We inspect switchyards and railway traction substations, and we build our own field equipment.
We need a wheeled patrol robot that makes its rounds outdoors without an operator and reads gauges and surface temperatures. We will build 60 a year.

1. It measures at most 1,100 mm long, 650 mm wide and 1,100 mm high, whatever position its parts are in. It weighs at most 110 kg.
2. It drives on paving and compacted gravel at 1 m/s or more on the level, with 75 mm of ground clearance.
3. It climbs 15° slopes for as long as they last and short ramps of 20°, and can park on both.
4. It turns round in an aisle 1.2 m wide, and finds its way without wires or marks in the ground.
5. It carries a zoom camera and a thermal camera that look the same way, at least 700 mm above the ground, with a 3 kg payload allowed for each. They must work by day, at night and in rain.
6. The cameras turn all the way round without unwinding, and look from 25° below level to 80° above. They make a half turn within 5 s, return to a view within 0.25°, and stay aimed if power fails.
7. It patrols for 5 hours on a charge.
8. It uses our existing docks. These have two sprung contacts, 8 mm across, 70 mm apart and 235 mm above the ground, which reach in 150 mm over anything lower than 200 mm. They supply 36.5 V at 10 A, and parking may be 10 mm off.
9. It stops within 1 m when someone presses a stop button. It also stops on touching anything in front or behind, and can then back away.
10. Staff can push it when its battery is flat.
11. It is protected to IP54.
12. It withstands 250 N pressing down on either bumper, and 150 N pressing down on the front of a camera.
13. Wheels, cameras, fuses and the complete camera head can be changed in the field with hand tools.

The designer's answer:

## What the slopes and the aisle ask of the wheels

I size the drive at the full 110 kg, on 310 mm tyres. On a 15° slope the pull is 110 × 9.81 × sin 15° = 279 N, or 43 N m at the wheels. If the two lower wheels did all the work, each would need 22 N m. On 20° it is 29 N m each.

The aisle decides the steering. A 310 × 62 tyre turned 35° reaches 114 mm to either side of its middle. On a 454 mm track that makes 683 mm, which is over the width limit. Four fixed wheels that turn by skidding need no such room. The outermost bumper corner lies 532 mm from the centre, so the turning circle is 1.06 m.

Skidding costs torque, and a short wheelbase keeps it down. With 0.7 friction and 375 mm between the axles, a turn on the spot takes 0.7 × 1,079 × 0.1875 = 142 N m, or about 24 N m a wheel. A 550 mm wheelbase would take 35. The price is stability. With the centre of mass estimated at 350 mm, the robot tips at about 28°, so it must brake gently on ramps. Above 5° it keeps to 0.1 m/s: a dead stop then lifts its mass by 0.1² / 19.6 = 0.5 mm at most, and tipping on 20° takes 4 mm. From 1.2 m/s it could be 1.2² / 19.6 = 73 mm, and the slope switch acts only once the robot has tilted. So staff mark both ends of every ramp on the route's map, and the controller slows the robot to 0.1 m/s from 1 m before each mark. Braking takes (1.2² − 0.1²) / 4 = 0.36 m of that. A ramp that nobody has marked remains a risk, so full speed also waits for a sensor that sees the ground rise or fall ahead.

## Fitting four drives into a narrow hull

Each wheel has a 200 W servo motor and a 40:1 gearbox: 0.64 × 40 × 0.9 = 23 N m rated. The motor gives twice that for seconds, but the gearbox is rated at 40 N m, which still covers the 24 of a turn on the spot and the 29 on a 20° ramp. At 3,000 rpm the robot does 1.2 m/s.

An in-line drive doesn't fit. The bearing housing reaches 34 mm in from the wall's outer face and the motor is 128 mm long, which leaves 26 mm for a gearbox before the hull's centreline. A right-angle gearbox lets the motor stand up instead. Its top is at 331 mm, under a deck whose underside is at 367.

Wheel loads stay off the gearbox. A C45 axle runs in two 6204 bearings, 30 mm between centres. In a skid turn the outer one sees (270 × 46 + 189 × 155) / 30 = 1.4 kN, against a static rating of about 6.5 kN. The axle's collar stands 1 mm clear of the gearbox's output, so only these bearings locate it.

The spring brake gives 1.3 × 40 = 52 N m a wheel, against the 29 needed on 20°. A key switch at the rear releases the brakes from a buffer with its own cells, even when the battery is flat.

## A hull that opens from the top

At 60 a year, folded and welded sheet suits the body: 3 mm 5052 walls on a 6 mm 6061 floor, with 6 mm plates behind the side walls to centre the drives. Apart from the rolled wheel guards, shapes are held to flat cuts and simple bends. The deck's 45° skirts lie over lips on the walls, so rain runs off outside the gaskets. A closed foam frame seals inside the screws.

The 13 kg battery lies low between the axles. The docks' 36.5 V suits a 32 V lithium iron phosphate pack. At 40 Ah it holds 1.28 kWh, which allows 256 W over five hours. The 24 V loads take up to 8.5 × 24 = 204 W, so 52 W is left for driving and losses when everything runs at once.

## Getting the cameras up and balanced

Without a column the cameras would sit at 546 mm. A 280 mm column of two folded halves brings their axis to 826.

One camera box on top of the head would be simpler. With 6 kg of payload 120 mm above the tilt axis, though, it would load the drive with 7 N m. I hang one housing on each side instead, 11 mm above the axis, which leaves 0.65 N m from the same payload. A lamp sits on the zoom camera for night work, and a wiper keeps that camera's window clear. The thermal camera's window has only a visor.

The laser scanner that maps the route has its own tower at the front, so the column doesn't block its 190° view.

## Holding a view without power

A planetary gear on each head axis would need a brake, and 0.25° of play in it would use up the whole allowance. I use a 60-tooth worm wheel behind a 2:1 belt. The worm's lead angle is 3.6°, so it locks itself. Backlash of 0.05 mm at 30 mm radius is 0.1°, and an absolute encoder reads each output.

A 42 mm stepper gives 0.17 × 120 × 0.4 = 8 N m at speed. Pan runs at 60°/s, so a half turn takes about 3 s. Pressing 150 N on the tip of a camera's visor, up to 168 mm ahead of the tilt axis, puts 150 × 0.168 = 25 N m on the tilt worm. That is more than the motor's 13 N m peak, at which the teeth's flanks see 240 MPa. Locked, they see 240 × √(25 / 13) = 333, of the 425 that the bronze bears.

Pan turns on two 6005 bearings round a fixed hollow spindle. A slip ring under it carries power and network. The steppers and the wiper draw 2.3 A together, so their supply has three 2 A ways in each direction.

## Stopping before it hurts

A rubber safety edge has little travel, so speed near people must be low. At 0.1 m/s it needs 3 mm to switch, 5 mm for 50 ms of reaction and 2.5 mm to brake: 10.5 of its 17 mm. The safety relay allows full forward speed only while the scanner sees 1 m clear and the slope is under 5°. Until a second scanner watches what lies lower, it is set to allow creep only.

From 1.2 m/s, braking at 2 m/s² takes 0.36 m, plus 0.12 m for each 0.1 s of reaction.

An edge that hangs loose by its lead feels nothing, so its rail isn't left to glue alone: four M3 screws go through each bumper into the rail. The stop button stands 55 mm from the tower, outside the key switch. In the key switch's place it would have 5 mm, too tight for a gloved hand.

## Processes for sixty robots

- **Sheet and plate:** laser-cut, folded and tapped.
- **Head parts:** milled or turned from 6061, steel and stainless steel.
- **Rims:** 240 a year justify a sand-casting pattern in A356. They have 2° of draft in the windows and are turned elsewhere.
- **Camera housings:** one extruded section serves both, with screw ribs and sled grooves built in. It uses only 25 m a year.
- **Vent cowls and breaker cover:** printed in nylon powder.
- **Bought:** motors, gearboxes, worm wheels, scanner, cameras, cased electronic units and shaft seals. Four circuit boards are our own.

## Cables, assembly and service

Motor leads stay in the hull. Head leads climb the column with two spare turns, pass the slip ring, and reach the cameras through the hollow tilt shaft.

The hull is welded and coated first. Drives, electronics and battery go in from above, then the wheels and bumpers. The deck is closed with tower, box and column already on it, and the head goes on last.

A wheel comes off with five screws. Fuses are behind the rear hatch, and each camera sits on its own sled. The head leaves by four bolts and one plug.

## Check against the brief

1. **Size and mass:** met on size, at 980 × 562 mm and 983 mm high at the worst tilt. The mass of 90 kg is an estimate, to be weighed.
2. **Speed and clearance:** clearance is met, with 85 mm under the drain plug. The drive reaches 1.2 m/s forward, but the speed isn't met until the ramp sensor and the second scanner under 9 are fitted, as the safety relay keeps the robot to creep without them.
3. **Slopes:** 15° and parking are met by calculation, but anything above 5° is climbed at 0.1 m/s. At that pace a 20° ramp may outlast the motors' few seconds of reserve, so it is to be tested. Above 5° the controller has each upper wheel pull 6 N m, which leaves the lower ones (43 − 12) / 2 = 15.5 on 15° and (57 − 12) / 2 = 22.5 on 20°. Rolling resistance comes on top and may take the latter past the rated 23, so the test must show that the motors bear it, or stronger ones are needed.
4. **Aisle and route:** the aisle is met at 1.06 m; route-finding is to be tested, the slowing before ramps included.
5. **Cameras:** height met at 826 mm, and at about 760 when looking fully down; payload, night and rain use to be tested. If drops on the thermal window falsify readings, it needs a wiper too.
6. **Aiming:** endless pan, −30° to +90° of tilt, the half turn and holding are met. Repeatability is to be tested.
7. **Five hours:** to be tested; the margin is thin. A second scanner like the first takes 22 of the 52 W left; if the rest isn't enough, the battery must grow.
8. **Docks:** reach is met, at 101 of the 150 mm, over a bumper below 160. Parking 10 mm off takes 10 + 4 = 14 of the 15 mm that the contacts' flat faces reach from their centres. That leaves 4.6 mm for height. The loaded tyres' sag is to be measured; if it is more, the contacts must be raised.
9. **Stopping:** calculated at about 0.5 m, to be tested. A pressed edge bars only the way toward it, so the robot can back away; that needs a trial as well. Stopping on touching anything is missed: the edges feel only what crosses 133 to 158 mm above the ground, such as a leg. The scanner looks out at about 730 mm, so something lower could be met at full speed, for which the edge's travel is too short. A second scanner must watch everything below that height before full speed is allowed, at some cost to 7. Switching edges must cover each end's full height; room for ramps, dock contacts and the low scanner's view is to be worked out.
10. **Pushing:** to be tested. The force to turn four motors through their 40:1 gearboxes isn't worked out yet.
11. **IP54:** to be tested.
12. **Loads:** both to be tested.
13. **Field changes:** met for wheels, cameras and fuses. The head's four bolts have only 20 mm of room above them, so reaching them with a short key is to be tested; failing that, the pan base must be taller.

I accept some weak spots. Reversing is always at creep. Reaching the battery or a drive means lifting off the whole deck.

The model that follows has neither the ramp sensor nor the second scanner and full-height edges of 9. Release waits for all three.

design.py (build123d, millimetres) builds the pieces and their assembly, and ends with product, the parts list, where each made piece names the folder of its shop programs. Its other words: bodies: what moves as one, the first standing still; joins: how the copies of a body hold; joints: a tree, each at 0 in the pose drawn; couples: gears, screws, belts and cables; rolls: how it runs on the floor; cables: drawn only; order: each copy with the way it comes from, and how far; show: about six seconds of the product at work; along: threaded on before the wire is fixed; bends: pressed aside as the other moves; yearly: how many are made in a year; spec: the ratings, loads, sizes and flows of such a product; drives: what moves each axis; tools: tool points with their payload. Part 1 of 6:

FILE: design.py
import functools
import math

from build123d import *

# Wheeled inspection robot. It drives toward -y, its left side is +x, the origin lies on the ground between the wheels.

# ---------------------------------------------------------------- chassis
WHEELBASE, AXLE_Z = 375, 155
HULL_X, HULL_Y, HULL_Z = 188, 360, 90  # half width, half length, underside
WALL, SKIN, THIN, PLATE = 3, 2, 1.5, 6  # stock thicknesses; sheet is bent on a radius of one thickness
EDGE_BREAK = 0.3  # brushed on to the outline of each outer sheet that is too long for the tumbler
FLOOR_Z = HULL_Z + PLATE
DRIVE_PLATE_Y, DRIVE_PLATE_Z, DRIVE_NOTCH = 345, 315, (75, 250)
DECK_Z, OVERHANG, SKIRT, SKIRT_SCREW = 370, 7, 26, 16  # the skirts fall at 45 degrees; SKIRT_SCREW is measured down them
GASKET, RUBBER, LIP = 1.6, 2, 19  # the gaskets are squeezed from RUBBER to GASKET
THIN_GASKET, THIN_RUBBER, FOAM_GAP, FOAM = 0.8, 1, 2, 3  # likewise the thin ones, and foam tape
DECK_SCREW_Y, DECK_SCREW_X = (-338, -225, -8, 312), 150
HOOD_Y, HOOD_Z, HOOD_LENGTH, HOOD_SKIRTS, HOOD_GAP = -129, 406, 110, (44, 76), 8
FAN_X, FAN_SIDE, FAN_DEPTH, FAN_PITCH, FAN_COLLAR = 115, 60, 25, 50, (70, 12)
CHANNEL_X, CHANNEL_Y, CHANNEL_DEPTH = 172, 50, 25
SEAL_RAIL, SEAL_RAIL_Z, DECK_FOAM = (10, 6), 356, (8, 7)  # a closed ledge round the hull's mouth, and the gasket on it
HOOD_BAFFLE, DRAIN_AT = 12, (150, 300)
GUARD_X, GUARD_TOP, GUARD_VALLEY, GUARD_FLAT = 265, 320, (22, 220), (92, 283)
GUARD_ENDS, GUARD_RADII, GUARD_TAB, GUARD_SCREW = ((-322, 262), (363, 205)), (70, 16), 104, (30, 303)
BUMPER_Z, BUMPER_FLANGE, EDGE_RAIL, EDGE_RUBBER, EDGE_HEIGHT = 156, 23, 16, 24, 25  # the safety edge is a hollow rubber in front of a rail
BUMPER_PLAN = ((180, 1), (205, 34), (272, 34), (272, 53), (110, 90))  # across, and out from the wall
EDGE_SCREW_X = (60, 200)  # the screws of the edge's rail; a straight key reaches them past the brackets
BRACKET_X, BRACKET_SIZE, BRACKET_SCREW, BUMPER_TOP_SCREW = 143, (66, 60, 62), (20, 120), (120, 18)
TYPE_PLATE_AT, TYPE_PLATE_SIZE, TYPE_PLATE_MARGIN = (108, 223), (66, 62), 5
SONAR_PITCH, SONAR_Z = 109, 307
SOCKET_PITCH, SOCKET_Z, SOCKET_SIDE, SOCKET_SCREWS = 44, 322, 30, 23
SOCKET_KINDS = {  # poles, their diameter, and the angles of the shell's two keys: no plug enters another's socket
    "Charge socket": (2, 2.5, (90, 170)), "Network socket": (8, 1, (90, 220)), "Pendant socket": (4, 1.5, (90, 345))}
HATCH_Z, HATCH_SIZE, HATCH_SCREWS, HATCH_OPENING = 302, (84, 76, 30), (35, 31), (54, 48)
SERVICE_Z, SERVICE_SIZE, SERVICE_OPENING, SERVICE_SCREWS = 248, (296, 172), (248, 124), (136, 74)  # the hatch to boards and fuses
DOCK_Z, DOCK_SIZE, DOCK_PITCH, DOCK_SCREW, DOCK_STUD = 235, (150, 44, 14), 70, 65, 32
BATTERY, CLAMP_Y, CLAMP_FOOT, CLAMP_SCREWS, CLAMP_LIP = (245, 185, 230), 70, 153, (143, 50), 45

# ---------------------------------------------------------------- wheel drive: z runs outward from the hull's side
TYRE_D, TYRE_WIDTH, TYRE_MID, TREAD_BLOCKS = 310, 62, 39, 44
RIM_D, BEAD_D, BARREL_D, RIM_FACE, RIM_BACK, RIM_FLANGE = 218, 203, 180, 66, 12, 4  # bead seat of a 12 1/2 inch tyre
WELL_D, WELL, RIM_PARTING = 186, (31, 45), 49  # the well takes one side of the bead while the other is levered over the flange
BEAD_SEAT, HUMP_D, HUMP_RISE, RIM_BLEND = 7.5, 205, 2.5, 2  # air drives each bead up the well's flank and over a hump, which then keeps it on its seat
SPOKES, RECESS_D, RECESS_Z = 5, 90, 60
WINDOW_ARC, WINDOW_CENTRE, WINDOW_OUTER, DRAFT = 54, 104, 95, 2
SPOKE_ANGLES = (1, -9, -22, -7)  # left front, left rear, right front, right rear
WHEEL_PCD, SPIGOT_D, HUB_FLANGE_D, HUB_FACE, HUB_END = 64, 42, 84, 52, 68
CAP_D, CAP_END = 40, 78  # the rim passes over the cap
CAP_SEAT, CAP_RING, CAP_RING_Z = 34, 31, 64  # an O-ring on the hub's nose holds the cap
AXLE_D, STUB_D, COLLAR_D, AXLE_END, STUB_END = 20, 16, 26, 59, -62
HOUSING_D, NOSE_D, NOSE_END, HOUSING_BACK, HOUSING_PCD = 92, 58, 41, -34, 76
NOSE_LEAD_IN = (1.5, 30)  # length and angle of the cone that eases the nose's O-ring into the drive plate
GEARBOX_OUTPUT, COLLAR_GAP = 4, 1  # the output stands out of its flange; the collar stays clear of it, so the wheel bearings alone locate the axle
COLLAR_BACK = HOUSING_BACK + GEARBOX_OUTPUT + COLLAR_GAP
SEAT_D, CLIP_GROOVE, SEAL_D, SEAL_WIDTH = 47, (49.5, 1.85), 30, 7  # bearings 6204 and 6005, circlip DIN 472, seal 30 x 47
WHEEL_BEARINGS, WHEEL_BEARING_WIDTH = (-14, 16), 14
HUB_KEY, STUB_KEY, SERVO_KEY = (6, 20, 45), (5, 20, -47), (5, 20, 17)  # DIN 6885: width, length, middle
SERVO_SIDE, SERVO_PILOT, SERVO_PCD, SERVO_SHAFT = 60, 50, 70, 14  # 60 mm servo flange
GEARBOX_LENGTH, GEARBOX_INPUT, GEARBOX_RATIO = 115, (48, -85), 40
CARRIER_D, CARRIER = 40, (-45, -15)  # the output's planet carrier, which the gearbox's own bearings hold both ways

# ---------------------------------------------------------------- on the deck
TOWER_Y, TOWER_SIZE, TOWER_RETURN, TOWER_SCREWS = -296, (144, 105, 238), 22, (60, 17, 218)
TOWER_BOLTS, TOWER_SIDE_SCREWS, FOOT = (48, 30), (-19, 15, 170), 10
BEACON_Z, PICKUP_Z, PICKUP_D, PICKUP_PCD = 132, 71, 56, 44
LIDAR_SIZE, LIDAR_SCREWS = (155, 178), (45, 40, 135)
LIDAR_PLATE, LIDAR_PLATE_SCREWS = (124, -65, 160, 5), (40, -50, -18)
STOP_AT, START_AT, KEY_AT, BUTTON_HOLE = (-148, -270), (-145, -318), (-98, -270), 22.3
PAN_Y, COLUMN_PLAN, COLUMN_TOP = 28, (30, 46, 54), 650
COLUMN_FLANGE, COLUMN_BOLTS, CABLE_HOLE = (92, 116, 24), (19, 36), 40
BOX_X, BOX_Y, BOX_CORNER, BOX_HEIGHT, BOX_FOOT = 158, (93, 326), 34, 149, 21
LID_Z, LID_OVERHANG, LID_NOTCH, LID_SCREW_PITCH = 153, 5, 92, 196
BOX_SCREWS, BOX_CABLE_AT, BOX_TRAY = (144, 90), (45, 135), 4
WHIP_AT, WHIP_BLOCK, WHIP_BLOCK_Z, WHIP_HEIGHT = (166, 359), (140, 178, 372), (12, 70), 268
MAST_Y, MAST_Z, MAST_HEIGHT = 396, 110, 265
AERIAL_SOCKET = (11.1, 3, 13)  # TNC: its 7/16-28 thread, from and to
BOX_VENT_AT, COWL, COWL_BOSS = (72, 78), (76, 18), 10
COAX, COAX_HOLE, MAST_LEAD_AT, DRIP_LOOP = 2.5, 5.5, (20, -48), 30  # RG316; the mast's lead hangs this far under its gland
WEEP, WEEP_X = (12, 3), 105  # slots at the foot of the box's walls let water out on to the deck

# ---------------------------------------------------------------- pan-tilt head
ADAPTER, BASE_EARS, BASE_TOP, BASE_PLAN, BASE_BOLTS = (100, 134, 16), 6, 697, ((48, 32), (24, 60)), (39, 56)
BASE_Z, ADAPTER_RING = COLUMN_TOP + ADAPTER[2], 44
HEAD_X, HEAD_Z, HEAD_FLOOR, SIDE_PLATE = 80, 700, 10, 12
HEAD_PROFILE = ((56, 0), (67, 11), (67, 100), (49, 143), (32, 153), (0, 153))  # out from the pan axis, up from HEAD_Z
COVER_SCREWS = ((0, 0.4), (3, 0.5))  # which face of the profile, and how far along it
CLEAT, CLEAT_SCREWS, CLEAT_FEET = (10, -36, 42, 26), ((-10, 29), 19), (-17, 33)
TILT_Z, TILT_RANGE, STOP_RADIUS, STOP_OVERRUN = 815, (-30, 90), 28, 3
SHAFT_D, SHAFT_BORE, SHAFT_MIDDLE, HEAD_KEY = 25, 13, 28, (5, 12)
TILT_SEAT, TILT_SEAL, TILT_BEARING_WIDTH = 37, 32, 7  # bearing 6805, seal 25 x 32
TILT_FLOAT, DOWEL_Y, DOWEL = 1, 43, (4, 12, 5)  # room for the right bearing's wave washer; the side plates' dowels, and how far they stand out
DOWEL_SLOT = (5, 4.04)  # the front dowel locates a side plate, the rear one only levels it in this slot
SLOT_CHAMFER, LEAD_LOOP = 2, (36, 30)  # at the mouth of the shaft's cable slot; the camera leads' slack: how far it swings aside, and how far before the shaft
SPINDLE_FLANGE, SPINDLE_PCD, SPINDLE_TOP, SLIP_RING_PCD = 88, 74, 79, 19
SPINDLE_SPIGOT, CAGE_D, CAGE_PCD, CAGE_POST = 8, 39, 31, 60  # the spigot centres the head in the adapter; the cage under it holds the head's socket
HEAD_SOCKET, HEAD_PLUG = (20, 23, 6, 18), (26, 55)  # M23: stud, coupling thread, from and to; the plug's diameter and length
SERVICE_LOOP = (32, 410, 50)  # the harness's spare turns in the column: their radius, where they start, and their pitch
PAN_HUB_D, PAN_HUB_FLANGE, PAN_HUB_PCD, PAN_HUB_ENDS = 56, 78, 68, (10, 55)  # heights from BASE_Z
PAN_BEARINGS, PAN_BEARING_WIDTH, HEAD_SPACER = (20, 40), 12, 8
# Worm stage, alike on both axes: z is the wheel's axis, the worm runs along x on the +y side.
MODULE, TEETH, WHEEL_FACE, WHEEL_HUB = 1, 60, 10, 9
WORM_PITCH_D, WORM_LENGTH, WORM_JOURNAL, WORM_SEAT, BACKLASH = 16, 24, 8, 19, 0.05  # bearings 698; the backlash, 0.1 degree, is cut from the worm alone
WORM_Y = (MODULE * TEETH + WORM_PITCH_D) / 2
STAGE_DROP, STAGE_X, STAGE_Y, STAGE_EAR, STAGE_TOP, STAGE_BASE = 17, 30, (25, 57), 8, 13, 7
STAGE_SCREWS, EAR_SCREWS = (16, 52), ((52.5, 8), (52.5, -6), (29, 9))
BELT_PITCH, BELT_TEETH, PULLEYS, BELT_CENTRES, PULLEY_X = 2, 75, (40, 20), 44.55, 35.5
STEPPER_SIDE, STEPPER_LENGTH, STEPPER_HOLES, STEPPER_PILOT = 42.3, 48, 31, 22  # NEMA 17
READER_SCREWS, READER_ANGLES, READER_GAP, READER_HEIGHT = (34, 13), (-90, -25), 1, 4  # the gap is over the turning wheel
READER_POST = STAGE_DROP + WHEEL_FACE / 2 + READER_GAP
HEAD_BOARD, HEAD_BOARD_Z, BOARD_TRAY = (104, 70), 53, (134, 11, 92)
ARM, ARM_SCREWS = (68, 34, 17), (22, 8)
ARM_SLIT, PINCH_X, PINCH_NOTCH = 5, 14.2, (4.2, 1)  # each arm is a slit clamp whose screw lies in a notch of the shaft

# ---------------------------------------------------------------- cameras: z looks forward through the window, y is up
CAMERA_X, CAMERA_Z = 161, 826
TUBE_PLAN, TUBE_ENDS, TUBE_WALL, TUBE_RIB = (62, -38, 38.5, -65), (-94, 116), 3.5, 7  # radius, knee, half the flat, bottom
CAP_PLAN, CAP_SCREWS = (66, -40, 40, -69), ((50, 22), (45, -43))
CAP_PLATE, VISOR, VISOR_WALL, REAR_CAP = 8, (2, 25), 5, 15
GLASS_D, GLASS, GERMANIUM_D, GERMANIUM, GERMANIUM_CLEAR = 82, 4, 48, 3, 44
SLED_Y, SLED_X, SLED_SCREWS = -32, 57.5, (30, 70)
SLED_FEET, SLED_PILLAR = (20, -78, 100), 25  # four pillars hold each sled to its tube's floor
SHIELD_EDGE, SHIELD_SCREWS, SHIELD_SLOT = 7, (17, 95), 16
WIPER_AT, WIPER_ARM, WIPER_PARK, WIPER_SWEEP = (-46, -19), 80, -10, 55
WIPER_BLADE, WIPER_STUB, WIPER_LEAF, WIPER_PRELOAD = 59, 19.5, (6, 0.3), 10  # the leaf is bent this many degrees further than it sits, and presses with 0.85 N
LAMP_Y, LAMP_D, LAMP_ENDS, LAMP_THREAD, LAMP_BOARD_Z, LED_CIRCLE = 99, 56, (-49, 84), 52, 66, 14
LAMP_FOOT, LAMP_FOOT_Z, LAMP_FOOT_ANGLE, LAMP_SCREW_PITCH = (28, 4, 50), 10, 24, 34
LAMP_SEAM, LAMP_FLUTES = -30, (2, 0.8, 12)  # the rear cap's seam; width, depth and pitch of the flutes
LAMP_GLASS, LAMP_CLEAR, LAMP_RING, LAMP_WEB, LAMP_PAD = (50, 3), 46, (50, 1.5), 6, 0.5  # the O-rings
LENS_PEG, LENS_PEG_ANGLES, LENS_CUSHION = (2, 9), (90, 234), 1.4  # diameter and radius of the pegs that clock the lenses; the foam ring that presses them down, as squeezed

# ---------------------------------------------------------------- electrics: length, width, height, and the screws from the middle
UNITS = {
    "driver": (76, 118, 34, ((0, 53), (0, -53))), "converter": (110, 80, 40, ((49, 0), (-49, 0))),
    "relay": (45, 134, 85, ((0, 61), (0, -61))), "bus": (210, 30, 36, ((99, 0), (-99, 0))), "charge": (120, 32, 30, ((54, 0), (-54, 0))),
    "contactor": (54, 82, 62, ((0, 35), (0, -35))), "breaker": (44, 68, 36, ((0, 28), (0, -28))), "battery": (70, 24, 12, ()),
    "chopper": (116, 44, 34, ((52, 0), (-52, 0))), "buffer": (126, 50, 48, ((57, 0), (-57, 0))), "brakes": (130, 32, 26, ((59, 0), (-59, 0))),
    "imu": (62, 36, 18, ((25, 0), (-25, 0))), "computer": (210, 125, 58, ((99, 45), (99, -45), (-99, 45), (-99, -45))),
    "switch": (66, 120, 28, ((0, 54), (0, -54))), "radio": (140, 68, 30, ((64, 0), (-64, 0)))}
PLUGS = {  # the housing, and the tongue that goes into the socket; no kind mates with another's socket
    "Battery plug": ((21, 10, 19), (18, 8, 11)),  # XT90
    "Supply plug": ((16, 8, 12), (13.5, 6, 8)),  # XT60
    "Motor plug": ((22, 9, 12), (19, 6.5, 8)),  # MR60
    "Interlock plug": ((19, 9, 8), (18, 7.5, 6)),  # Micro-Fit 3.0, twelve ways
    "Encoder plug": ((16, 9, 8), (15, 7.5, 6)),  # Micro-Fit 3.0, ten ways
    "Hull plug": ((10, 9, 8), (9, 7.5, 6)),  # Micro-Fit 3.0, six ways
    "Feed plug": ((7, 9, 8), (6, 7.5, 6)),  # Micro-Fit 3.0, four ways
    "Coil plug": ((4, 9, 8), (3, 7.5, 6)),  # Micro-Fit 3.0, two ways
    "Network plug": ((13, 10, 16), (11.7, 8, 12)),  # RJ45
    "Box plug": ((8.5, 11, 10), (7.6, 6.5, 6)),  # screw terminal plug 3.81, two ways
    "Aerial plug": ((3.6, 3.6, 7), (2.4, 2.4, 3))}  # MMCX
XT90, XT60, MR60, TWELVE_WAY, TEN_WAY, SIX_WAY, FOUR_WAY, ONE_PAIR, RJ45, TWO_WAY, MMCX = PLUGS
CORNERS = ("left front", "left rear", "right front", "right rear")
PORTS = {  # sockets on top of each unit: how many in a row, their pitches, and the plug of each
    "driver": (3, (24, 22), {"motor": MR60, "supply": XT60, "encoder": TEN_WAY, "can in": RJ45, "stop": TWELVE_WAY, "can out": RJ45, "brake": FOUR_WAY}),
    "converter": (2, (40, 0), {"in": XT60, "out": XT60}),
    "relay": (2, (22, 12), {"front edge": SIX_WAY, "can": RJ45, "start": SIX_WAY, "lidar": SIX_WAY, "right front": TWELVE_WAY, "left front": TWELVE_WAY, "stop": SIX_WAY, "head": FOUR_WAY,
                            "right rear": TWELVE_WAY, "left rear": TWELVE_WAY, "coil": FOUR_WAY, "brakes": FOUR_WAY, "supply": XT60, "rear edge": SIX_WAY,
                            "drive supply": FOUR_WAY, "chopper": ONE_PAIR, "slope": SIX_WAY}),
    "bus": (8, (22, 0), {"right rear": XT60, "right front": XT60, "chopper": XT60, "in": XT90, "line in": XT60, "line out": XT60, "left front": XT60, "left rear": XT60}),
    "charge": (4, (22, 0), {"socket": XT60, "dock plus": XT60, "dock minus": XT60, "out": XT60}),
    "contactor": (2, (26, 24), {"coil": FOUR_WAY, "in": XT90, "out": XT90, "line": XT60}),
    "battery": (3, (22, 0), {"data": SIX_WAY, "out": XT90, "charge": XT60}),
    "chopper": (2, (30, 0), {"thermostat": ONE_PAIR, "in": XT60}), "buffer": (1, (0, 0), {"feed": FOUR_WAY}), "imu": (2, (16, 0), {"data": SIX_WAY, "slope": FOUR_WAY}),
    "brakes": (6, (17, 15), {"right front": ONE_PAIR, "right front driver": FOUR_WAY, "in": FOUR_WAY, "buffer": FOUR_WAY, "left front driver": FOUR_WAY, "left front": ONE_PAIR,
                             "right rear driver": FOUR_WAY, "right rear": ONE_PAIR, "release": SIX_WAY, "left rear driver": FOUR_WAY, "left rear": ONE_PAIR}),
    "computer": (5, (20, 0), {"supply": TWO_WAY, "radio": TWO_WAY, "control": SIX_WAY, "network": RJ45, "switch": TWO_WAY}),
    "switch": (2, (24, 20), {"zoom": RJ45, "thermal": RJ45, "lidar": RJ45, "audio": RJ45, "radio": RJ45, "service": RJ45, "computer": RJ45, "supply": TWO_WAY}),
    "radio": (5, (20, 0), {"supply": TWO_WAY, "network": RJ45, "right whip": MMCX, "mast": MMCX, "left whip": MMCX})}
LUG_SCREW = {**dict.fromkeys(UNITS, 4), "breaker": 3, "imu": 3, "bus": 3}
BUS_FUSES, BUS_FUSE_PITCH = {**dict.fromkeys(CORNERS, 20), "line out": 15, "chopper": 10}, 30  # amperes, one for each outlet of the fuse block
EDGE_LEAD_Z, FUSE_BRIDGE, FUSE_BRIDGE_Y, RELEASE_AT = 141, (118, 100, 146, 30), 235, (90, 285)  # the bridge: half its span, height, out to its feet's ends, depth
POWER_BOARD, CONTROL_BOARD, BOARD, BOARD_MARGIN, BOARD_POST = (130, 90), (100, 80), 1.6, 5, 10
POWER_SOCKETS = {"in": (-40, -35), "key": (0, -35), "drive": (20, -35), "computer": (40, -35),
                 "fans": (-44, 35), "relay": (-22, 35), "lidar": (0, 35), "head": (22, 35), "control": (44, 35)}
CONTROL_SOCKETS = {"power": (-27, 33), "pendant": (-7, 33), "computer": (10, 33), "drives": (27, 33), "sonars": (-27, -33), "beacon": (-9, -33), "imu": (9, -33), "battery": (27, -33)}
HEAD_SOCKETS = {  # all face the front cover
    "feed": (14, 19), "zoom data": (25, 29), "thermal data": (36, 29), "pan motor": (-34, 19), "tilt motor": (33, 19), "pan encoder": (40, -9), "tilt encoder": (44, -19),
    "wiper": (-37, 29), "lamp": (-25, 29), "zoom": (-9, 29), "thermal": (12, 29)}

# ---------------------------------------------------------------- standard sizes
PITCH = {2: 0.4, 3: 0.5, 4: 0.7, 5: 0.8, 6: 1, 8: 1.25, 10: 1.5}
CLEAR = {2: 2.4, 3: 3.4, 4: 4.5, 5: 5.5, 6: 6.6, 8: 9, 10: 11}
CAP_HEAD = {2: (3.8, 1.5), 3: (5.5, 2.5), 4: (7, 3), 5: (8.5, 4), 6: (10, 5), 8: (13, 6)}  # head, key
BUTTON_HEAD = {3: (5.7, 2), 4: (7.6, 2.5), 5: (9.5, 3), 6: (10.5, 4)}
CLINCH = {4: (5.4, 7.9, 2), 5: (6.4, 8.7, 2), 6: (8.7, 11, 4)}  # shank, body, height
GLAND_HOLE = 12.3  # for a cable gland M12
PRESS = 0.02  # by which a bearing's seat in aluminium is under its ring (N7)
KEY_DEPTH = {5: (3, 2.3), 6: (3.5, 2.8)}  # in the shaft, in the hub
UP, DOWN, LEFT, RIGHT, FRONT, BACK = (0, 0, 1), (0, 0, -1), (1, 0, 0), (-1, 0, 0), (0, -1, 0), (0, 1, 0)
ABOVE, BELOW = (Align.CENTER, Align.CENTER, Align.MIN), (Align.CENTER, Align.CENTER, Align.MAX)
FLIP, ROOT2, SIDES, BOTH_WAYS = Rot(180, 0, 0), math.sqrt(2), (1, -1), [Rot(0, 0, 0), Rot(0, 0, 180)]


# ================================================================ places
def at(origin, z=UP, x=None):
    return Location(Plane(origin, x_dir=x, z_dir=z))


def polar(radius, angle):
    return radius * math.cos(math.radians(angle)), radius * math.sin(math.radians(angle))


def circle(d, count, start=0, z=0):
    return [Pos(*polar(d / 2, start + 360 * k / count), z) for k in range(count)]


def corners(x, y, z=0):
    return [Pos(a * x, b * y, z) for a in SIDES for b in SIDES]


def each(frames, places):
    return [frame * place for frame in frames for place in places]


def sunk(places, depth):
    return [place * Pos(0, 0, -depth) for place in places]


def on_seal(places):
    return sunk(places, -THIN_GASKET)


def behind(places, depth):
    return [place * FLIP for place in sunk(places, depth)]


def seen_from(frame, places):
    return [frame.inverse() * place for place in places]


def board_holes(size, z=0):
    return corners(size[0] / 2 - BOARD_MARGIN, size[1] / 2 - BOARD_MARGIN, z)


def feet(unit):
    """The screws of an electrical unit, on its 3 mm lugs."""
    return [Pos(x, y, 3) for x, y in UNITS[unit][3]]


def ports(unit):
    across, (x, y), names = PORTS[unit]
    rows = math.ceil(len(names) / across)
    return {name: Pos((k % across - (across - 1) / 2) * x, (k // across - (rows - 1) / 2) * y, UNITS[unit][2]) for k, name in enumerate(names)}


def on_skirt(along, top, overhang, down=SKIRT_SCREW):
    """A place on a 45 degree skirt, in the frame of the wall under it."""
    return at((along, top - down / ROOT2, overhang + down / ROOT2), (0, 1, 1), LEFT)


def on_bumper(x):
    """A place on the back of the safety edge's rail, with z pointing into the bumper."""
    (end, low), (knee, front) = BUMPER_PLAN[3:]
    fall = (front - low) / (end - knee) if abs(x) > knee else 0
    return at((x, (abs(x) - knee) * fall - front, EDGE_LEAD_Z - BUMPER_Z), (math.copysign(fall, -x), 1, 0))


# A wall's frame has z pointing out of its outer face and y pointing up.
LEFT_WALL, RIGHT_WALL = at((HULL_X, 0, 0), LEFT, BACK), at((-HULL_X, 0, 0), RIGHT, FRONT)
FRONT_WALL, REAR_WALL = at((0, -HULL_Y, 0), FRONT, LEFT), at((0, HULL_Y, 0), BACK, RIGHT)
SIDE_WALLS, END_WALLS = [LEFT_WALL, RIGHT_WALL], [FRONT_WALL, REAR_WALL]
FLOOR, DECK = Pos(0, 0, FLOOR_Z), Pos(0, 0, DECK_Z)
TOWER, COLUMN, HOOD = DECK * Pos(0, TOWER_Y), DECK * Pos(0, PAN_Y), Pos(0, HOOD_Y, HOOD_Z)

SIDE_SKIRT = {side: [on_skirt(side * y, DECK_Z, OVERHANG) for y in (*DECK_SCREW_Y, HOOD_Y)] for side in SIDES}
END_SKIRT = [on_skirt(side * DECK_SCREW_X, DECK_Z, OVERHANG) for side in SIDES]
DECK_SCREWS = [wall * p for wall, side in zip(SIDE_WALLS, SIDES) for p in SIDE_SKIRT[side][:-1]] + each(END_WALLS, END_SKIRT)
HOOD_SEATS = [wall * SIDE_SKIRT[side][-1] for wall, side in zip(SIDE_WALLS, SIDES)]
HOOD_SCREWS = sunk(HOOD_SEATS, -HOOD_GAP - SKIN)
GUARD_SCREWS = [Pos(a * WHEELBASE / 2 + b * GUARD_SCREW[0], GUARD_SCREW[1], SKIN) for a in SIDES for b in SIDES]
BRACKETS = [Pos(side * BRACKET_X, BUMPER_Z - WALL) for side in SIDES]
BRACKET_HOLES = [Pos(side * BRACKET_SCREW[0], BRACKET_SCREW[1] - BUMPER_Z + WALL, WALL) for side in SIDES]
BUMPER_SCREWS = each(BRACKETS, BRACKET_HOLES)
BUMPER_TOP_HOLES = [Pos(side * BUMPER_TOP_SCREW[0], -BUMPER_TOP_SCREW[1]) for side in SIDES]
EDGE_SCREWS = [on_bumper(side * x) for x in EDGE_SCREW_X for side in SIDES]
TYPE_PLATE, TYPE_PLATE_HOLES = Pos(*TYPE_PLATE_AT), corners(*[size / 2 - TYPE_PLATE_MARGIN for size in TYPE_PLATE_SIZE], THIN)
SONARS = [Pos(k * SONAR_PITCH, SONAR_Z) for k in (-1, 0, 1)]
SOCKETS = [Pos(k * SOCKET_PITCH, SOCKET_Z) for k in (-1, 0, 1)]
SOCKET_HOLES = corners(SOCKET_SCREWS / 2, SOCKET_SCREWS / 2, 3)
HATCH, HATCH_HOLES = Pos(0, HATCH_Z), corners(*HATCH_SCREWS, HATCH_SIZE[2])
SERVICE_HATCH, EDGE_LEAD = Pos(0, SERVICE_Z, GASKET), Pos(0, EDGE_LEAD_Z)
SERVICE_HOLES = [Pos(k * SERVICE_SCREWS[0] / 2, side * SERVICE_SCREWS[1], WALL) for k in range(-2, 3) for side in SIDES] + [Pos(side * SERVICE_SCREWS[0], 0, WALL) for side in SIDES]
RELEASE = Pos(RELEASE_AT[0], RELEASE_AT[1] - SERVICE_Z, WALL)
DOCK = Pos(0, DOCK_Z, GASKET + WALL + THIN_GASKET)
DOCK_CONTACTS, DOCK_HOLES = ([Pos(side * x, 0, DOCK_SIZE[2]) for side in SIDES] for x in (DOCK_PITCH / 2, DOCK_SCREW))

WALL_AXLES = [Pos(side * WHEELBASE / 2, AXLE_Z) for side in SIDES]
DRIVES = [at((a * HULL_X, b * WHEELBASE / 2, AXLE_Z), (a, 0, 0), UP) for a in SIDES for b in (-1, 1)]
WHEELS = [drive * Rot(0, 0, angle) for drive, angle in zip(DRIVES, SPOKE_ANGLES)]
HOUSING_SCREWS = circle(HOUSING_PCD, 4)
GEARBOX = Pos(0, 0, HOUSING_BACK)
SERVO = GEARBOX * at((GEARBOX_INPUT[0], 0, GEARBOX_INPUT[1]), RIGHT, UP)
SERVO_SCREWS = behind(circle(SERVO_PCD, 4, 45), 8)
WHEEL_SCREWS = circle(WHEEL_PCD, SPOKES, 180 / SPOKES, RECESS_Z + SKIN)
VALVE = at((*polar(BARREL_D / 2, 180 / SPOKES), sum(WELL) / 2), (*polar(-1, 180 / SPOKES), 0))

DRIVER_AT, CHOPPER_AT = (292, 200), (283, 287)
WALL_DRIVERS = [Pos(side * DRIVER_AT[0], DRIVER_AT[1], -WALL - PLATE) * FLIP for side in SIDES]
WALL_CHOPPER = Pos(-CHOPPER_AT[0], CHOPPER_AT[1], -WALL - PLATE) * FLIP  # on the left wall, which takes its heat, and far from the battery
CLAMP_X, CLAMP_TOP = BATTERY[0] / 2 + 1 + WALL, SKIN + BATTERY[2] + FOAM_GAP + WALL
CLAMP_HOLES = corners(*CLAMP_SCREWS, SKIN + WALL)
FLOOR_UNITS = {"converter": [Pos(70, -298), Pos(-70, -298)], "relay": [Pos(0, -188)], "buffer": [Pos(88, -124)],
               "charge": [Pos(-75, 116)], "brakes": [Pos(75, 116)], "contactor": [Pos(0, 178)]}
BRIDGE, BRIDGE_FEET = Pos(0, FUSE_BRIDGE_Y), [Pos(a * (FUSE_BRIDGE[2] - 9), b * 8, WALL) for a in SIDES for b in SIDES]
BRIDGE_SCREWS, BATTERY_SOCKET = each([BRIDGE], BRIDGE_FEET), at((0, -BATTERY[1] / 2, BATTERY[2] - 39), FRONT, LEFT)
CLAMP_UNITS = {"breaker": [at((CLAMP_X, 0, HATCH_Z - FLOOR_Z - 22), LEFT, BACK)], "imu": [at((-CLAMP_X, 0, 50), RIGHT, FRONT)]}
POWER_BOARD_AT, CONTROL_BOARD_AT = Pos(-66, 298), Pos(72, 298)
BOARD_POSTS = each([POWER_BOARD_AT], board_holes(POWER_BOARD)) + each([CONTROL_BOARD_AT], board_holes(CONTROL_BOARD))
BREAKER_PORTS = [at((side * (UNITS["breaker"][0] / 2 + 14), 0, 20), (side, 0, 0)) for side in (-1, 1)]
FANS = [Pos(side * FAN_X, HOOD_Y) for side in SIDES]
FAN_HOLES = corners(FAN_PITCH / 2, FAN_PITCH / 2)

TOWER_FRONT = at((0, -TOWER_SIZE[1] / 2 - THIN_GASKET - WALL, 0), FRONT, LEFT)
TOWER_BACK = at((0, TOWER_SIZE[1] / 2, TOWER_SIZE[2] + FOAM_GAP), BACK, RIGHT)
TOWER_SIDES = [at((side * TOWER_SIZE[0] / 2, TOWER_SIDE_SCREWS[0], TOWER_SIDE_SCREWS[2]), (side, 0, 0), BACK) for side in SIDES]
SIDE_HOLES = [Pos(side * TOWER_SIDE_SCREWS[1], 0) for side in SIDES]
PANEL_SCREWS = [Pos(side * TOWER_SCREWS[0], z) for side in SIDES for z in TOWER_SCREWS[1:]]
BEACON, PICKUP, PICKUP_HOLES = Pos(0, BEACON_Z), Pos(0, PICKUP_Z), circle(PICKUP_PCD, 3, 90, 3)
PLATE_HOLES, LIDAR_HOLES = ([Pos(side * x, z, LIDAR_PLATE[3]) for side in SIDES for z in zs] for x, *zs in (LIDAR_PLATE_SCREWS, LIDAR_SCREWS))
LIDAR = TOWER * Pos(TOWER_BACK.position)
LIDAR_WAY, LIDAR_WAY_SIZE = Pos(0, TOWER_SIZE[1] / 2 - 26), (56, 24)  # for the lidar's plugs
LIDAR_SOCKETS = [(k * 18, -26) for k in (1, 0, -1)]
BUTTONS = [Pos(*p) for p in (STOP_AT, START_AT, KEY_AT)]
UNDER_TOWER, UNDER_COLUMN = (behind(corners(*bolts), 2 * WALL) for bolts in (TOWER_BOLTS, COLUMN_BOLTS))

BOX_MID, BOX_BACK = sum(BOX_Y) / 2, BOX_Y[1] + BOX_CORNER + 1
BOX_SIDES = [at((side * BOX_X, BOX_MID, 0), (side, 0, 0), (0, side, 0)) for side in SIDES]
LID_SKIRT = [on_skirt(side * LID_SCREW_PITCH / 2, LID_Z, LID_OVERHANG, SKIRT_SCREW - 2) for side in SIDES]
LID_SCREWS = each(BOX_SIDES, LID_SKIRT)
BOX_HOLES = each([Pos(0, BOX_MID)], corners(*BOX_SCREWS, SKIN + BOX_TRAY))
BOX_UNITS = {"computer": [Pos(-35, 248, SKIN + BOX_TRAY)], "radio": [Pos(-62, 142, SKIN + BOX_TRAY)], "switch": [Pos(105, 215, SKIN + BOX_TRAY)]}
WING = BOX_X + BOX_Y[1] + 1  # x + y on the outer face of the box's cut corner
WING_FACES = [at((side * (WHIP_BLOCK[0] + 10), WING - WHIP_BLOCK[0] - 10, sum(WHIP_BLOCK_Z) / 2), (-side, -1, 0), UP) for side in SIDES]
WING_HOLES = [Pos(side * 20, 0, SKIN) for side in SIDES]
WING_COAX = [at((side * (WING + WHIP_AT[0] - WHIP_AT[1]) / 2, (WING - WHIP_AT[0] + WHIP_AT[1]) / 2, sum(WHIP_BLOCK_Z) / 2), (-side, -1, 0)) for side in SIDES]
WHIPS = [Pos(side * WHIP_AT[0], WHIP_AT[1], WHIP_BLOCK_Z[1]) for side in SIDES]
MAST_BRACKET = at((0, BOX_BACK, MAST_Z), BACK, RIGHT)
MAST_HOLES, MAST_COAX = [Pos(side * 12, -22, WALL) for side in SIDES], Pos(*MAST_LEAD_AT)
BOX_VENTS = [at((side * BOX_VENT_AT[0], BOX_BACK, BOX_VENT_AT[1]), BACK, RIGHT) for side in SIDES]
WEEPS = [at((0, BOX_Y[0], 0), BACK, RIGHT), *[at((side * WEEP_X, BOX_BACK - SKIN, 0), FRONT, LEFT) for side in SIDES]]  # on the walls' inner faces

HEAD, BASE = Pos(0, PAN_Y, HEAD_Z), Pos(0, PAN_Y, BASE_Z)
INSIDE_X = HEAD_X - SIDE_PLATE
TILT = at((0, PAN_Y, TILT_Z), LEFT, FRONT)
HEAD_SIDES = [at((side * HEAD_X, PAN_Y, TILT_Z), (side, 0, 0), (0, side, 0)) for side in SIDES]
ARMS = [at((side * (CAMERA_X - TUBE_PLAN[0] - ARM[2]), PAN_Y, TILT_Z), (side, 0, 0), FRONT) for side in SIDES]
ARM_HOLES = behind([p for p in corners(*ARM_SCREWS) if p.position.X > 0 or p.position.Y < 0], 0)  # one jaw stays free
STAGES = [at((0, PAN_Y, HEAD_Z + HEAD_FLOOR + STAGE_DROP), UP, BACK), at((INSIDE_X - STAGE_DROP, PAN_Y, TILT_Z), RIGHT, BACK)]
STAGE_HOLES = [Pos(side * STAGE_SCREWS[0], STAGE_SCREWS[1], STAGE_BASE - STAGE_DROP) for side in SIDES]
WORM = at((0, WORM_Y, 0), LEFT, FRONT)
EAR_FACES = [at((side * STAGE_X, 0, 0), LEFT, BACK) for side in SIDES]
EAR_HOLES = [Pos(y, z) for y, z in EAR_SCREWS]
STEPPER = at((STAGE_X, WORM_Y, BELT_CENTRES), LEFT, BACK)
STEPPER_SCREWS = corners(STEPPER_HOLES / 2, STEPPER_HOLES / 2, WALL)
READERS = [stage * Rot(0, 0, angle) * Pos(0, 0, WHEEL_FACE / 2 + READER_GAP) for stage, angle in zip(STAGES, READER_ANGLES)]
READER_HOLES = [Pos(READER_SCREWS[0], side * READER_SCREWS[1]) for side in SIDES]
CLEATS = [HEAD * Pos(side * (INSIDE_X - CLEAT[0] / 2), 0, HEAD_FLOOR) for side in SIDES]
CLEAT_SIDE_SCREWS = [HEAD * at((side * HEAD_X, y, HEAD_FLOOR + CLEAT_SCREWS[1]), (side, 0, 0)) for side in SIDES for y in CLEAT_SCREWS[0]]
CLEAT_FOOT_HOLES = [Pos(0, y) * FLIP for y in CLEAT_FEET]
DOWELS = [HEAD * at((side * INSIDE_X, end * DOWEL_Y, HEAD_FLOOR / 2), (side, 0, 0)) for side in SIDES for end in SIDES]
CLEAT_END_HOLES = [at((0, CLEAT[1], z), FRONT) for z in (7, CLEAT[3] - 5)]
TRAY = HEAD * at((0, CLEAT[1], 0), FRONT, LEFT)
HEAD_BOARD_HOLES = each([Pos(0, HEAD_BOARD_Z)], board_holes(HEAD_BOARD))
PAN_HUB_SCREWS = behind(circle(PAN_HUB_PCD, 4, 45), 6)
SPINDLE_SCREWS = behind(circle(SPINDLE_PCD, 4, 45), 0)
SLIP_RING, SLIP_RING_SCREWS = Pos(0, 0, -SPINDLE_SPIGOT - 2), behind(circle(SLIP_RING_PCD, 3, 30), 0)  # it hangs under the spindle
CAGE = Pos(0, 0, -SPINDLE_SPIGOT - CAGE_POST - SKIN) * FLIP  # the lower face of its plate
CAGE_HOLES = circle(CAGE_PCD, 3, 30)
CAGE_POSTS = sunk(each([CAGE], CAGE_HOLES), SKIN + CAGE_POST)


def on_cover(x, leg, share):
    """A place on one face of the head's front cover."""
    (y0, z0), (y1, z1) = HEAD_PROFILE[leg:leg + 2]
    return at((x, -y0 - (y1 - y0) * share, z0 + (z1 - z0) * share), (0, z0 - z1, y0 - y1))


COVERS = [HEAD, HEAD * Rot(0, 0, 180)]
COVER_HOLES = [on_cover(side * (HEAD_X - SIDE_PLATE / 2), leg, share) for side in SIDES for leg, share in COVER_SCREWS]
CAMERAS = THERMAL, VISIBLE = [at((side * CAMERA_X, PAN_Y, CAMERA_Z), FRONT, LEFT) for side in SIDES]
FRONT_CAP, REAR_CAP_AT = Pos(0, 0, TUBE_ENDS[1] + THIN_GASKET), Pos(0, 0, TUBE_ENDS[0] - THIN_GASKET) * Rot(0, 180, 0)
CAP_HOLES = [Pos(side * x, y) for side in SIDES for x, y in CAP_SCREWS]
WINDOW = FRONT_CAP * Pos(0, 0, CAP_PLATE - GLASS)
SLED = at((0, SLED_Y, 0), BACK, RIGHT)
SLED_HOLES = [Pos(0, z) * FLIP for z in SLED_SCREWS]
SLED_PILLARS = [Pos(side * SLED_FEET[0], z) for side in SIDES for z in SLED_FEET[1:]]
SLED_RIB = SLED_Y - SLED_PILLAR - TUBE_PLAN[3]
UNDER_SLED = behind(each([SLED], SLED_PILLARS), SLED_PILLAR + SLED_RIB)
WIPER = FRONT_CAP * Pos(*WIPER_AT) * Rot(0, 0, WIPER_PARK)
WIPER_PEG = Pos(0, -6.5)  # clocks the motor in the cap
LAMP = Pos(0, LAMP_Y)


def on_tube(angle, z, radius):
    """A place on the camera's round top, at an angle from upright."""
    return at((*polar(radius, 90 - angle), z), (*polar(1, 90 - angle), 0), UP)


SHIELD_R = TUBE_PLAN[0] + THIN
SHIELD_HOLES = [on_tube(side * SHIELD_SCREWS[0], SHIELD_SCREWS[1], SHIELD_R) for side in SIDES]
FOOT_HOLES = [on_tube(side * LAMP_FOOT_ANGLE, LAMP_FOOT_Z, SHIELD_R + LAMP_FOOT[1]) for side in SIDES]
LAMP_HOLES = [at((0, LAMP_Y - LAMP_D / 2, LAMP_FOOT_Z + side * LAMP_SCREW_PITCH / 2), FRONT) for side in SIDES]
LAMP_WAY = at((0, LAMP_Y - LAMP_D / 2 + 8, LAMP_FOOT_Z), BACK)
LEDS = [Pos(0, 0)] + circle(2 * LED_CIRCLE, 5, 54)
LAMP_PLUG, *LAMP_BOARD_HOLES = [Pos(0, LED_CIRCLE + 1), *circle(34, 5, 90)[1:]]


# ================================================================ features
def drill(places, d, depth, above=0):
    """Holes that go in against each place's z."""
    with Locations(*sunk(places, -above)):
        Cylinder(d / 2, depth + above, align=BELOW, mode=Mode.SUBTRACT)


def tap(places, d, depth, above=0):
    """Blind threads, each with three pitches of core hole under it."""
    drill(places, d, depth, above)
    drill(places, round(d - PITCH[d], 1), depth + 3 * PITCH[d])


def lead_in(places, d):
    """The chamfer at a bore's mouth."""
    with Locations(*places):
        Cone(d / 2 - 0.1, d / 2 + 0.5, 0.6, align=BELOW, mode=Mode.SUBTRACT)


def countersink(places, d, depth):
    drill(places, CLEAR[d], depth)
    with Locations(*places):
        Cone(d / 2, 1.12 * d, 0.62 * d, align=BELOW, mode=Mode.SUBTRACT)


def round_off(sketch, points, radius):
    """The sketch with the corners nearest those points rounded."""
    with BuildSketch() as rounded:
        add(sketch)
        fillet([rounded.vertices().sort_by_distance((*p, 0))[0] for p in points], radius)
    return rounded.sketch


def outline(points, radius=0):
    area = sum(a[0] * b[1] - a[1] * b[0] for a, b in zip(points, [*points[1:], points[0]]))
    with BuildSketch() as shape:
        Polygon(*(points if area > 0 else points[::-1]), align=None)
        if radius:
            fillet(shape.vertices(), radius)
    return shape.sketch


def both_sides(points):
    return [*points, *[(-x, y) for x, y in points[::-1] if x]]


def shifted(points, distance, closed=False):
    """A line of points moved to its left."""
    points = [Vector(*p) for p in points]
    ways = [(b - a).normalized() for a, b in zip(points, points[1:] + points[:closed])]
    normals = [Vector(-w.Y, w.X) for w in ways]
    pairs = zip([normals[-1 if closed else 0], *normals], [*normals, normals[-1]])
    return [tuple(p + (m + n) * (distance / (1 + m.dot(n))))[:2] for p, (m, n) in zip(points, pairs)]


def bent_section(points, t, radii=None):
    """The section of a bent sheet: one face runs through the points, the metal lies to their left."""
    other = shifted(points, t)
    section = outline([*points, *other[::-1]])
    for k, radius in enumerate(radii or [t] * (len(points) - 2), 1):
        a, b, c = (Vector(*p) for p in points[k - 1:k + 2])
        outer, inner = (points[k], other[k]) if (b - a).cross(c - b).Z > 0 else (other[k], points[k])
        section = round_off(round_off(section, [inner], radius), [outer], radius + t)
    return section


def break_edges(sheet, size, free=lambda edge: True):
    """Chamfers the cut outline of the sheet that is being built, on both faces. A size of 0 leaves it as it comes off the laser."""
    faces = {}
    for face in sheet.faces():
        for edge in face.outer_wire().edges():
            faces.setdefault(edge, []).append(face)
    square = lambda spot, a, b: abs(a.normal_at(spot).dot(b.normal_at(spot))) < 0.01
    if size:
        chamfer([edge for edge, pair in faces.items() if len(pair) == 2 and edge.length > WALL + 1 and square(edge @ 0.5, *pair) and free(edge)], size)


def flange(a, b, t, angle, leg, mitres=(0, 0), mitre_end=1000, broken=0):
    """A flange that bends down from the edge a to b of a sheet lying between z = -t and 0, to the right of that edge."""
    a, b = Vector(*a), Vector(*b)
    way, length = (b - a).normalized(), (b - a).length
    out, (cos, sin) = Vector(way.Y, -way.X), polar(1, angle)
    axis = a + Vector(0, 0, -2 * t)
    normal, run = out * sin + Vector(0, 0, cos), out * cos - Vector(0, 0, sin)
    steps = sorted({t, min(mitre_end, leg), leg})
    reach = [[(t * sin + min(s, mitre_end) * cos) * m - 0.3 if m else -t / 2 for s in steps] for m in mitres]
    edge = [(t / 2, 0), (length - t / 2, 0), *[(length + r, s) for r, s in zip(reach[1], steps) if mitres[1] or s == leg], *[(-r, s) for r, s in zip(reach[0], steps) if mitres[0] or s == leg][::-1]]
    with BuildPart() as flat:
        extrude(Plane(axis + normal * 2 * t, x_dir=way, z_dir=-normal) * outline(edge), amount=t, dir=-normal)
        break_edges(flat, broken, lambda e: (e.center() - axis).dot(run) > t)
    with BuildPart() as bent:
        with BuildSketch(Plane(axis + way * t / 2, x_dir=way, z_dir=-out)):
            with Locations((0, -t)):
                Rectangle(length - t, t, align=(Align.MIN, Align.MAX))
        revolve(axis=Axis(axis, way), revolution_arc=angle)
        add(flat.part)
    return bent.part


def skirted(plan, t, skirts, broken, mitre_end=1000):
    """A pan with its top on z = 0 and mitred 45 degree skirts. The plan runs anticlockwise through the top's sharp corners."""
    setback = 2 * t * math.tan(math.radians(22.5))
    top = shifted(plan, setback, True)
    ways = [(Vector(*b) - Vector(*a)).normalized() for a, b in zip(top, top[1:] + top[:1])]
    mitres = [math.tan(math.acos(u.dot(v)) / 2) for u, v in zip(ways[-1:] + ways, ways)]
    with BuildPart() as pan:
        extrude(outline(top), amount=-t)
        for k, skirt in enumerate(skirts):
            after = (k + 1) % len(top)
            add(flange(top[k], top[after], t, 45, skirt - setback, (mitres[k], mitres[after]), mitre_end - setback, broken))
    return pan.part


def turned_section(*points):
    """Half the section of a turned piece, from (diameter, z) corners; a third number chamfers that corner."""
    flat = [Vector(p[0] / 2, p[1]) for p in points]
    path = []
    for k, point in enumerate(points):
        near = (flat[k - 1], flat[(k + 1) % len(flat)])
        path += [flat[k] + (n - flat[k]).normalized() * point[2] for n in near] if len(point) > 2 else [flat[k]]
    return Plane.XZ * outline([(p.X, p.Y) for p in path])


def sleeve(inner, outer, length, edge=0.3):
    with BuildPart() as ring:
        revolve(turned_section((inner, 0, edge), (outer, 0, edge), (outer, length, edge), (inner, length, edge)), Axis.Z)
    return ring.part


def key_seat(d, width, length, z):
    """A key's seat on the +x side of a shaft along z."""
    with BuildSketch(Plane.YZ.offset(d / 2 - KEY_DEPTH[width][0])) as seat:
        with Locations((0, z)):
            SlotOverall(length, width, rotation=90)
    extrude(seat.sketch, amount=width, mode=Mode.SUBTRACT)


def keyway(d, width, start, end):
    """A broached keyway on the +x side of a bore along z."""
    with Locations((0, 0, start)):
        Box(d / 2 + KEY_DEPTH[width][1], width, end - start, align=(Align.MIN, Align.CENTER, Align.MIN), mode=Mode.SUBTRACT)


def key_at(d, width, z):
    return at((d / 2 - KEY_DEPTH[width][0], 0, z), LEFT, UP)


def window(places, length, width, depth, radius=3):
    """Openings with round corners that go in against each place's z."""
    with BuildSketch(*[Plane(place) for place in places]) as opening:
        RectangleRounded(length, width, radius)
    extrude(opening.sketch, amount=-depth, mode=Mode.SUBTRACT)


def block(length, width, start, end, radius=0, place=(0, 0), mode=Mode.ADD):
    """An upright block between two heights."""
    with BuildSketch(Plane.XY.offset(start)) as plan:
        with Locations(place):
            RectangleRounded(length, width, radius) if radius else Rectangle(length, width)
    extrude(plan.sketch, amount=end - start, mode=mode)


def boss(d, start, end, places=((0, 0),), mode=Mode.ADD):
    with Locations(*places), Locations((0, 0, start)):
        Cylinder(d / 2, end - start, align=ABOVE, mode=mode)


def hexagon(across, start, end, mode=Mode.ADD):
    with BuildSketch(Plane.XY.offset(start)) as flats:
        RegularPolygon(across / 2, 6, major_radius=False)
    extrude(flats.sketch, amount=end - start, mode=mode)

# ================================================================ hull
def lip_line(t, top, overhang):
    """The end of a wall's outer face (height, out): it turns out and down as a lip under a skirt and its gasket."""
    corner = top + overhang - (2 * t + GASKET) * ROOT2
    reach = (t * math.tan(math.radians(67.5)) + LIP) / ROOT2
    return [(corner - reach, reach), (corner, 0)]


def hull_wall(half_length, lip_nuts):
    with BuildPart() as wall:
        extrude(Plane.YZ * bent_section([*lip_line(WALL, DECK_Z, OVERHANG), (HULL_Z, 0)], WALL), amount=half_length, both=True)
        drill(sunk(lip_nuts, WALL + GASKET), CLINCH[5][0], WALL + 0.1, 0.1)
    return wall.part


def side_wall(side):
    with BuildPart() as wall:
        add(hull_wall(HULL_Y, SIDE_SKIRT[side]))
        drill(WALL_AXLES, NOSE_D + 1, WALL)
        drill(each(WALL_AXLES, HOUSING_SCREWS), CLEAR[8], WALL)
        drill(sunk(GUARD_SCREWS, SKIN), CLEAR[5], WALL)
    return wall.part


def make_left_wall(broken=EDGE_BREAK):
    with BuildPart() as wall:
        add(side_wall(1))
        window([HATCH], *HATCH_OPENING, WALL, 6)  # the way to the breaker
        drill(sunk(each([HATCH], HATCH_HOLES), HATCH_SIZE[2]), CLINCH[4][0], WALL)
        break_edges(wall, broken)
    return wall.part


def make_right_wall(broken=EDGE_BREAK):
    with BuildPart() as wall:
        add(side_wall(-1))
        drill(SOCKETS, 20.5, WALL)
        drill(sunk(each(SOCKETS, SOCKET_HOLES), 3), 3, WALL)
        break_edges(wall, broken)
    return wall.part


def end_wall():
    with BuildPart() as wall:
        add(hull_wall(HULL_X - WALL, END_SKIRT))
        drill(sunk(BUMPER_SCREWS, WALL), CLINCH[6][0], WALL)
        drill([EDGE_LEAD], GLAND_HOLE, WALL)  # for the safety edge's lead
    return wall.part


def make_front_wall(broken=EDGE_BREAK):
    with BuildPart() as wall:
        add(end_wall())
        drill(SONARS, 18.5, WALL)
        drill(sunk(each([TYPE_PLATE], TYPE_PLATE_HOLES), THIN), 3, WALL)
        break_edges(wall, broken)
    return wall.part


def make_type_plate():
    with BuildPart() as plate:
        block(*TYPE_PLATE_SIZE, 0, THIN, 2)
        drill(TYPE_PLATE_HOLES, CLEAR[3], THIN)
    return plate.part


def make_rear_wall(broken=EDGE_BREAK):
    with BuildPart() as wall:
        add(end_wall())
        window(sunk([SERVICE_HATCH], GASKET), *SERVICE_OPENING, WALL, 12)
        drill(sunk(each([SERVICE_HATCH], SERVICE_HOLES), GASKET + WALL), CLINCH[4][0], WALL)
        break_edges(wall, broken)
    return wall.part


DOCK_AIR = 34  # round the live studs


def make_service_hatch():
    with BuildPart() as hatch:
        block(*SERVICE_SIZE, 0, WALL, 12)
        drill(SERVICE_HOLES, CLEAR[4], WALL)
        drill([RELEASE], BUTTON_HOLE, WALL)
        drill(seen_from(SERVICE_HATCH, sunk(each([DOCK], DOCK_CONTACTS), DOCK_SIZE[2] + THIN_GASKET)), DOCK_AIR, WALL)
        drill(seen_from(SERVICE_HATCH, sunk(each([DOCK], DOCK_HOLES), DOCK_SIZE[2] + THIN_GASKET)), CLINCH[5][0], WALL)
    return hatch.part


def on_plan(places):
    return [(place.position.X, place.position.Y) for place in places]


def frame_gasket(size, radius, width, screws, d, rubber, squeezed):
    """A frame under z = 0, with an ear round each screw."""
    with BuildPart() as gasket:
        with BuildSketch(Plane.XY.offset(-squeezed / 2)):
            RectangleRounded(*size, radius)
            RectangleRounded(size[0] - 2 * width, size[1] - 2 * width, 3, mode=Mode.SUBTRACT)
            with Locations(*on_plan(screws)):
                Circle(d / 2 + 4)
                Circle(d / 2, mode=Mode.SUBTRACT)
        extrude(amount=rubber / 2, both=True)
    return gasket.part


def make_hatch_gasket():
    return frame_gasket([2 * half + 14 for half in SERVICE_SCREWS], 7, 14, SERVICE_HOLES, CLEAR[4], RUBBER, GASKET)


def make_breaker_gasket():
    return frame_gasket(HATCH_SIZE[:2], 5, 4, HATCH_HOLES, CLEAR[4], THIN_RUBBER, THIN_GASKET)


def make_dock_gasket():
    return frame_gasket(DOCK_SIZE[:2], 8, 4.5, DOCK_HOLES, CLEAR[5] + 1, THIN_RUBBER, THIN_GASKET)


def unit_screws(units):
    return [p for unit, places in units.items() for p in each(places, feet(unit))]


def make_floor(broken=EDGE_BREAK):
    with BuildPart() as floor:
        block(2 * (HULL_X - WALL), 2 * (HULL_Y - WALL), -PLATE, 0)
        drill(sunk(CLAMP_HOLES, SKIN + WALL), 6, PLATE)
        drill(sunk(unit_screws(FLOOR_UNITS), 3), 4, PLATE)
        drill(sunk(BRIDGE_SCREWS, WALL), 4, PLATE)
        drill(BOARD_POSTS, 3, PLATE)
        drill([Pos(*DRAIN_AT)], 10, PLATE)
        break_edges(floor, broken)
    return floor.part


def make_drain():
    with BuildPart() as plug:
        boss(10, -PLATE, 0)
        hexagon(14, 0, 5)
        boss(5, -PLATE, 3, mode=Mode.SUBTRACT)
    return plug.part


RAIL_LENGTHS = 2 * (HULL_Y - WALL), 2 * (HULL_X - WALL - SEAL_RAIL[0])


def seal_rail(length):
    with BuildPart() as rail:
        block(length, SEAL_RAIL[1], -SEAL_RAIL[0], 0)
    return rail.part


def make_side_rail():
    return seal_rail(RAIL_LENGTHS[0])


def make_end_rail():
    return seal_rail(RAIL_LENGTHS[1])
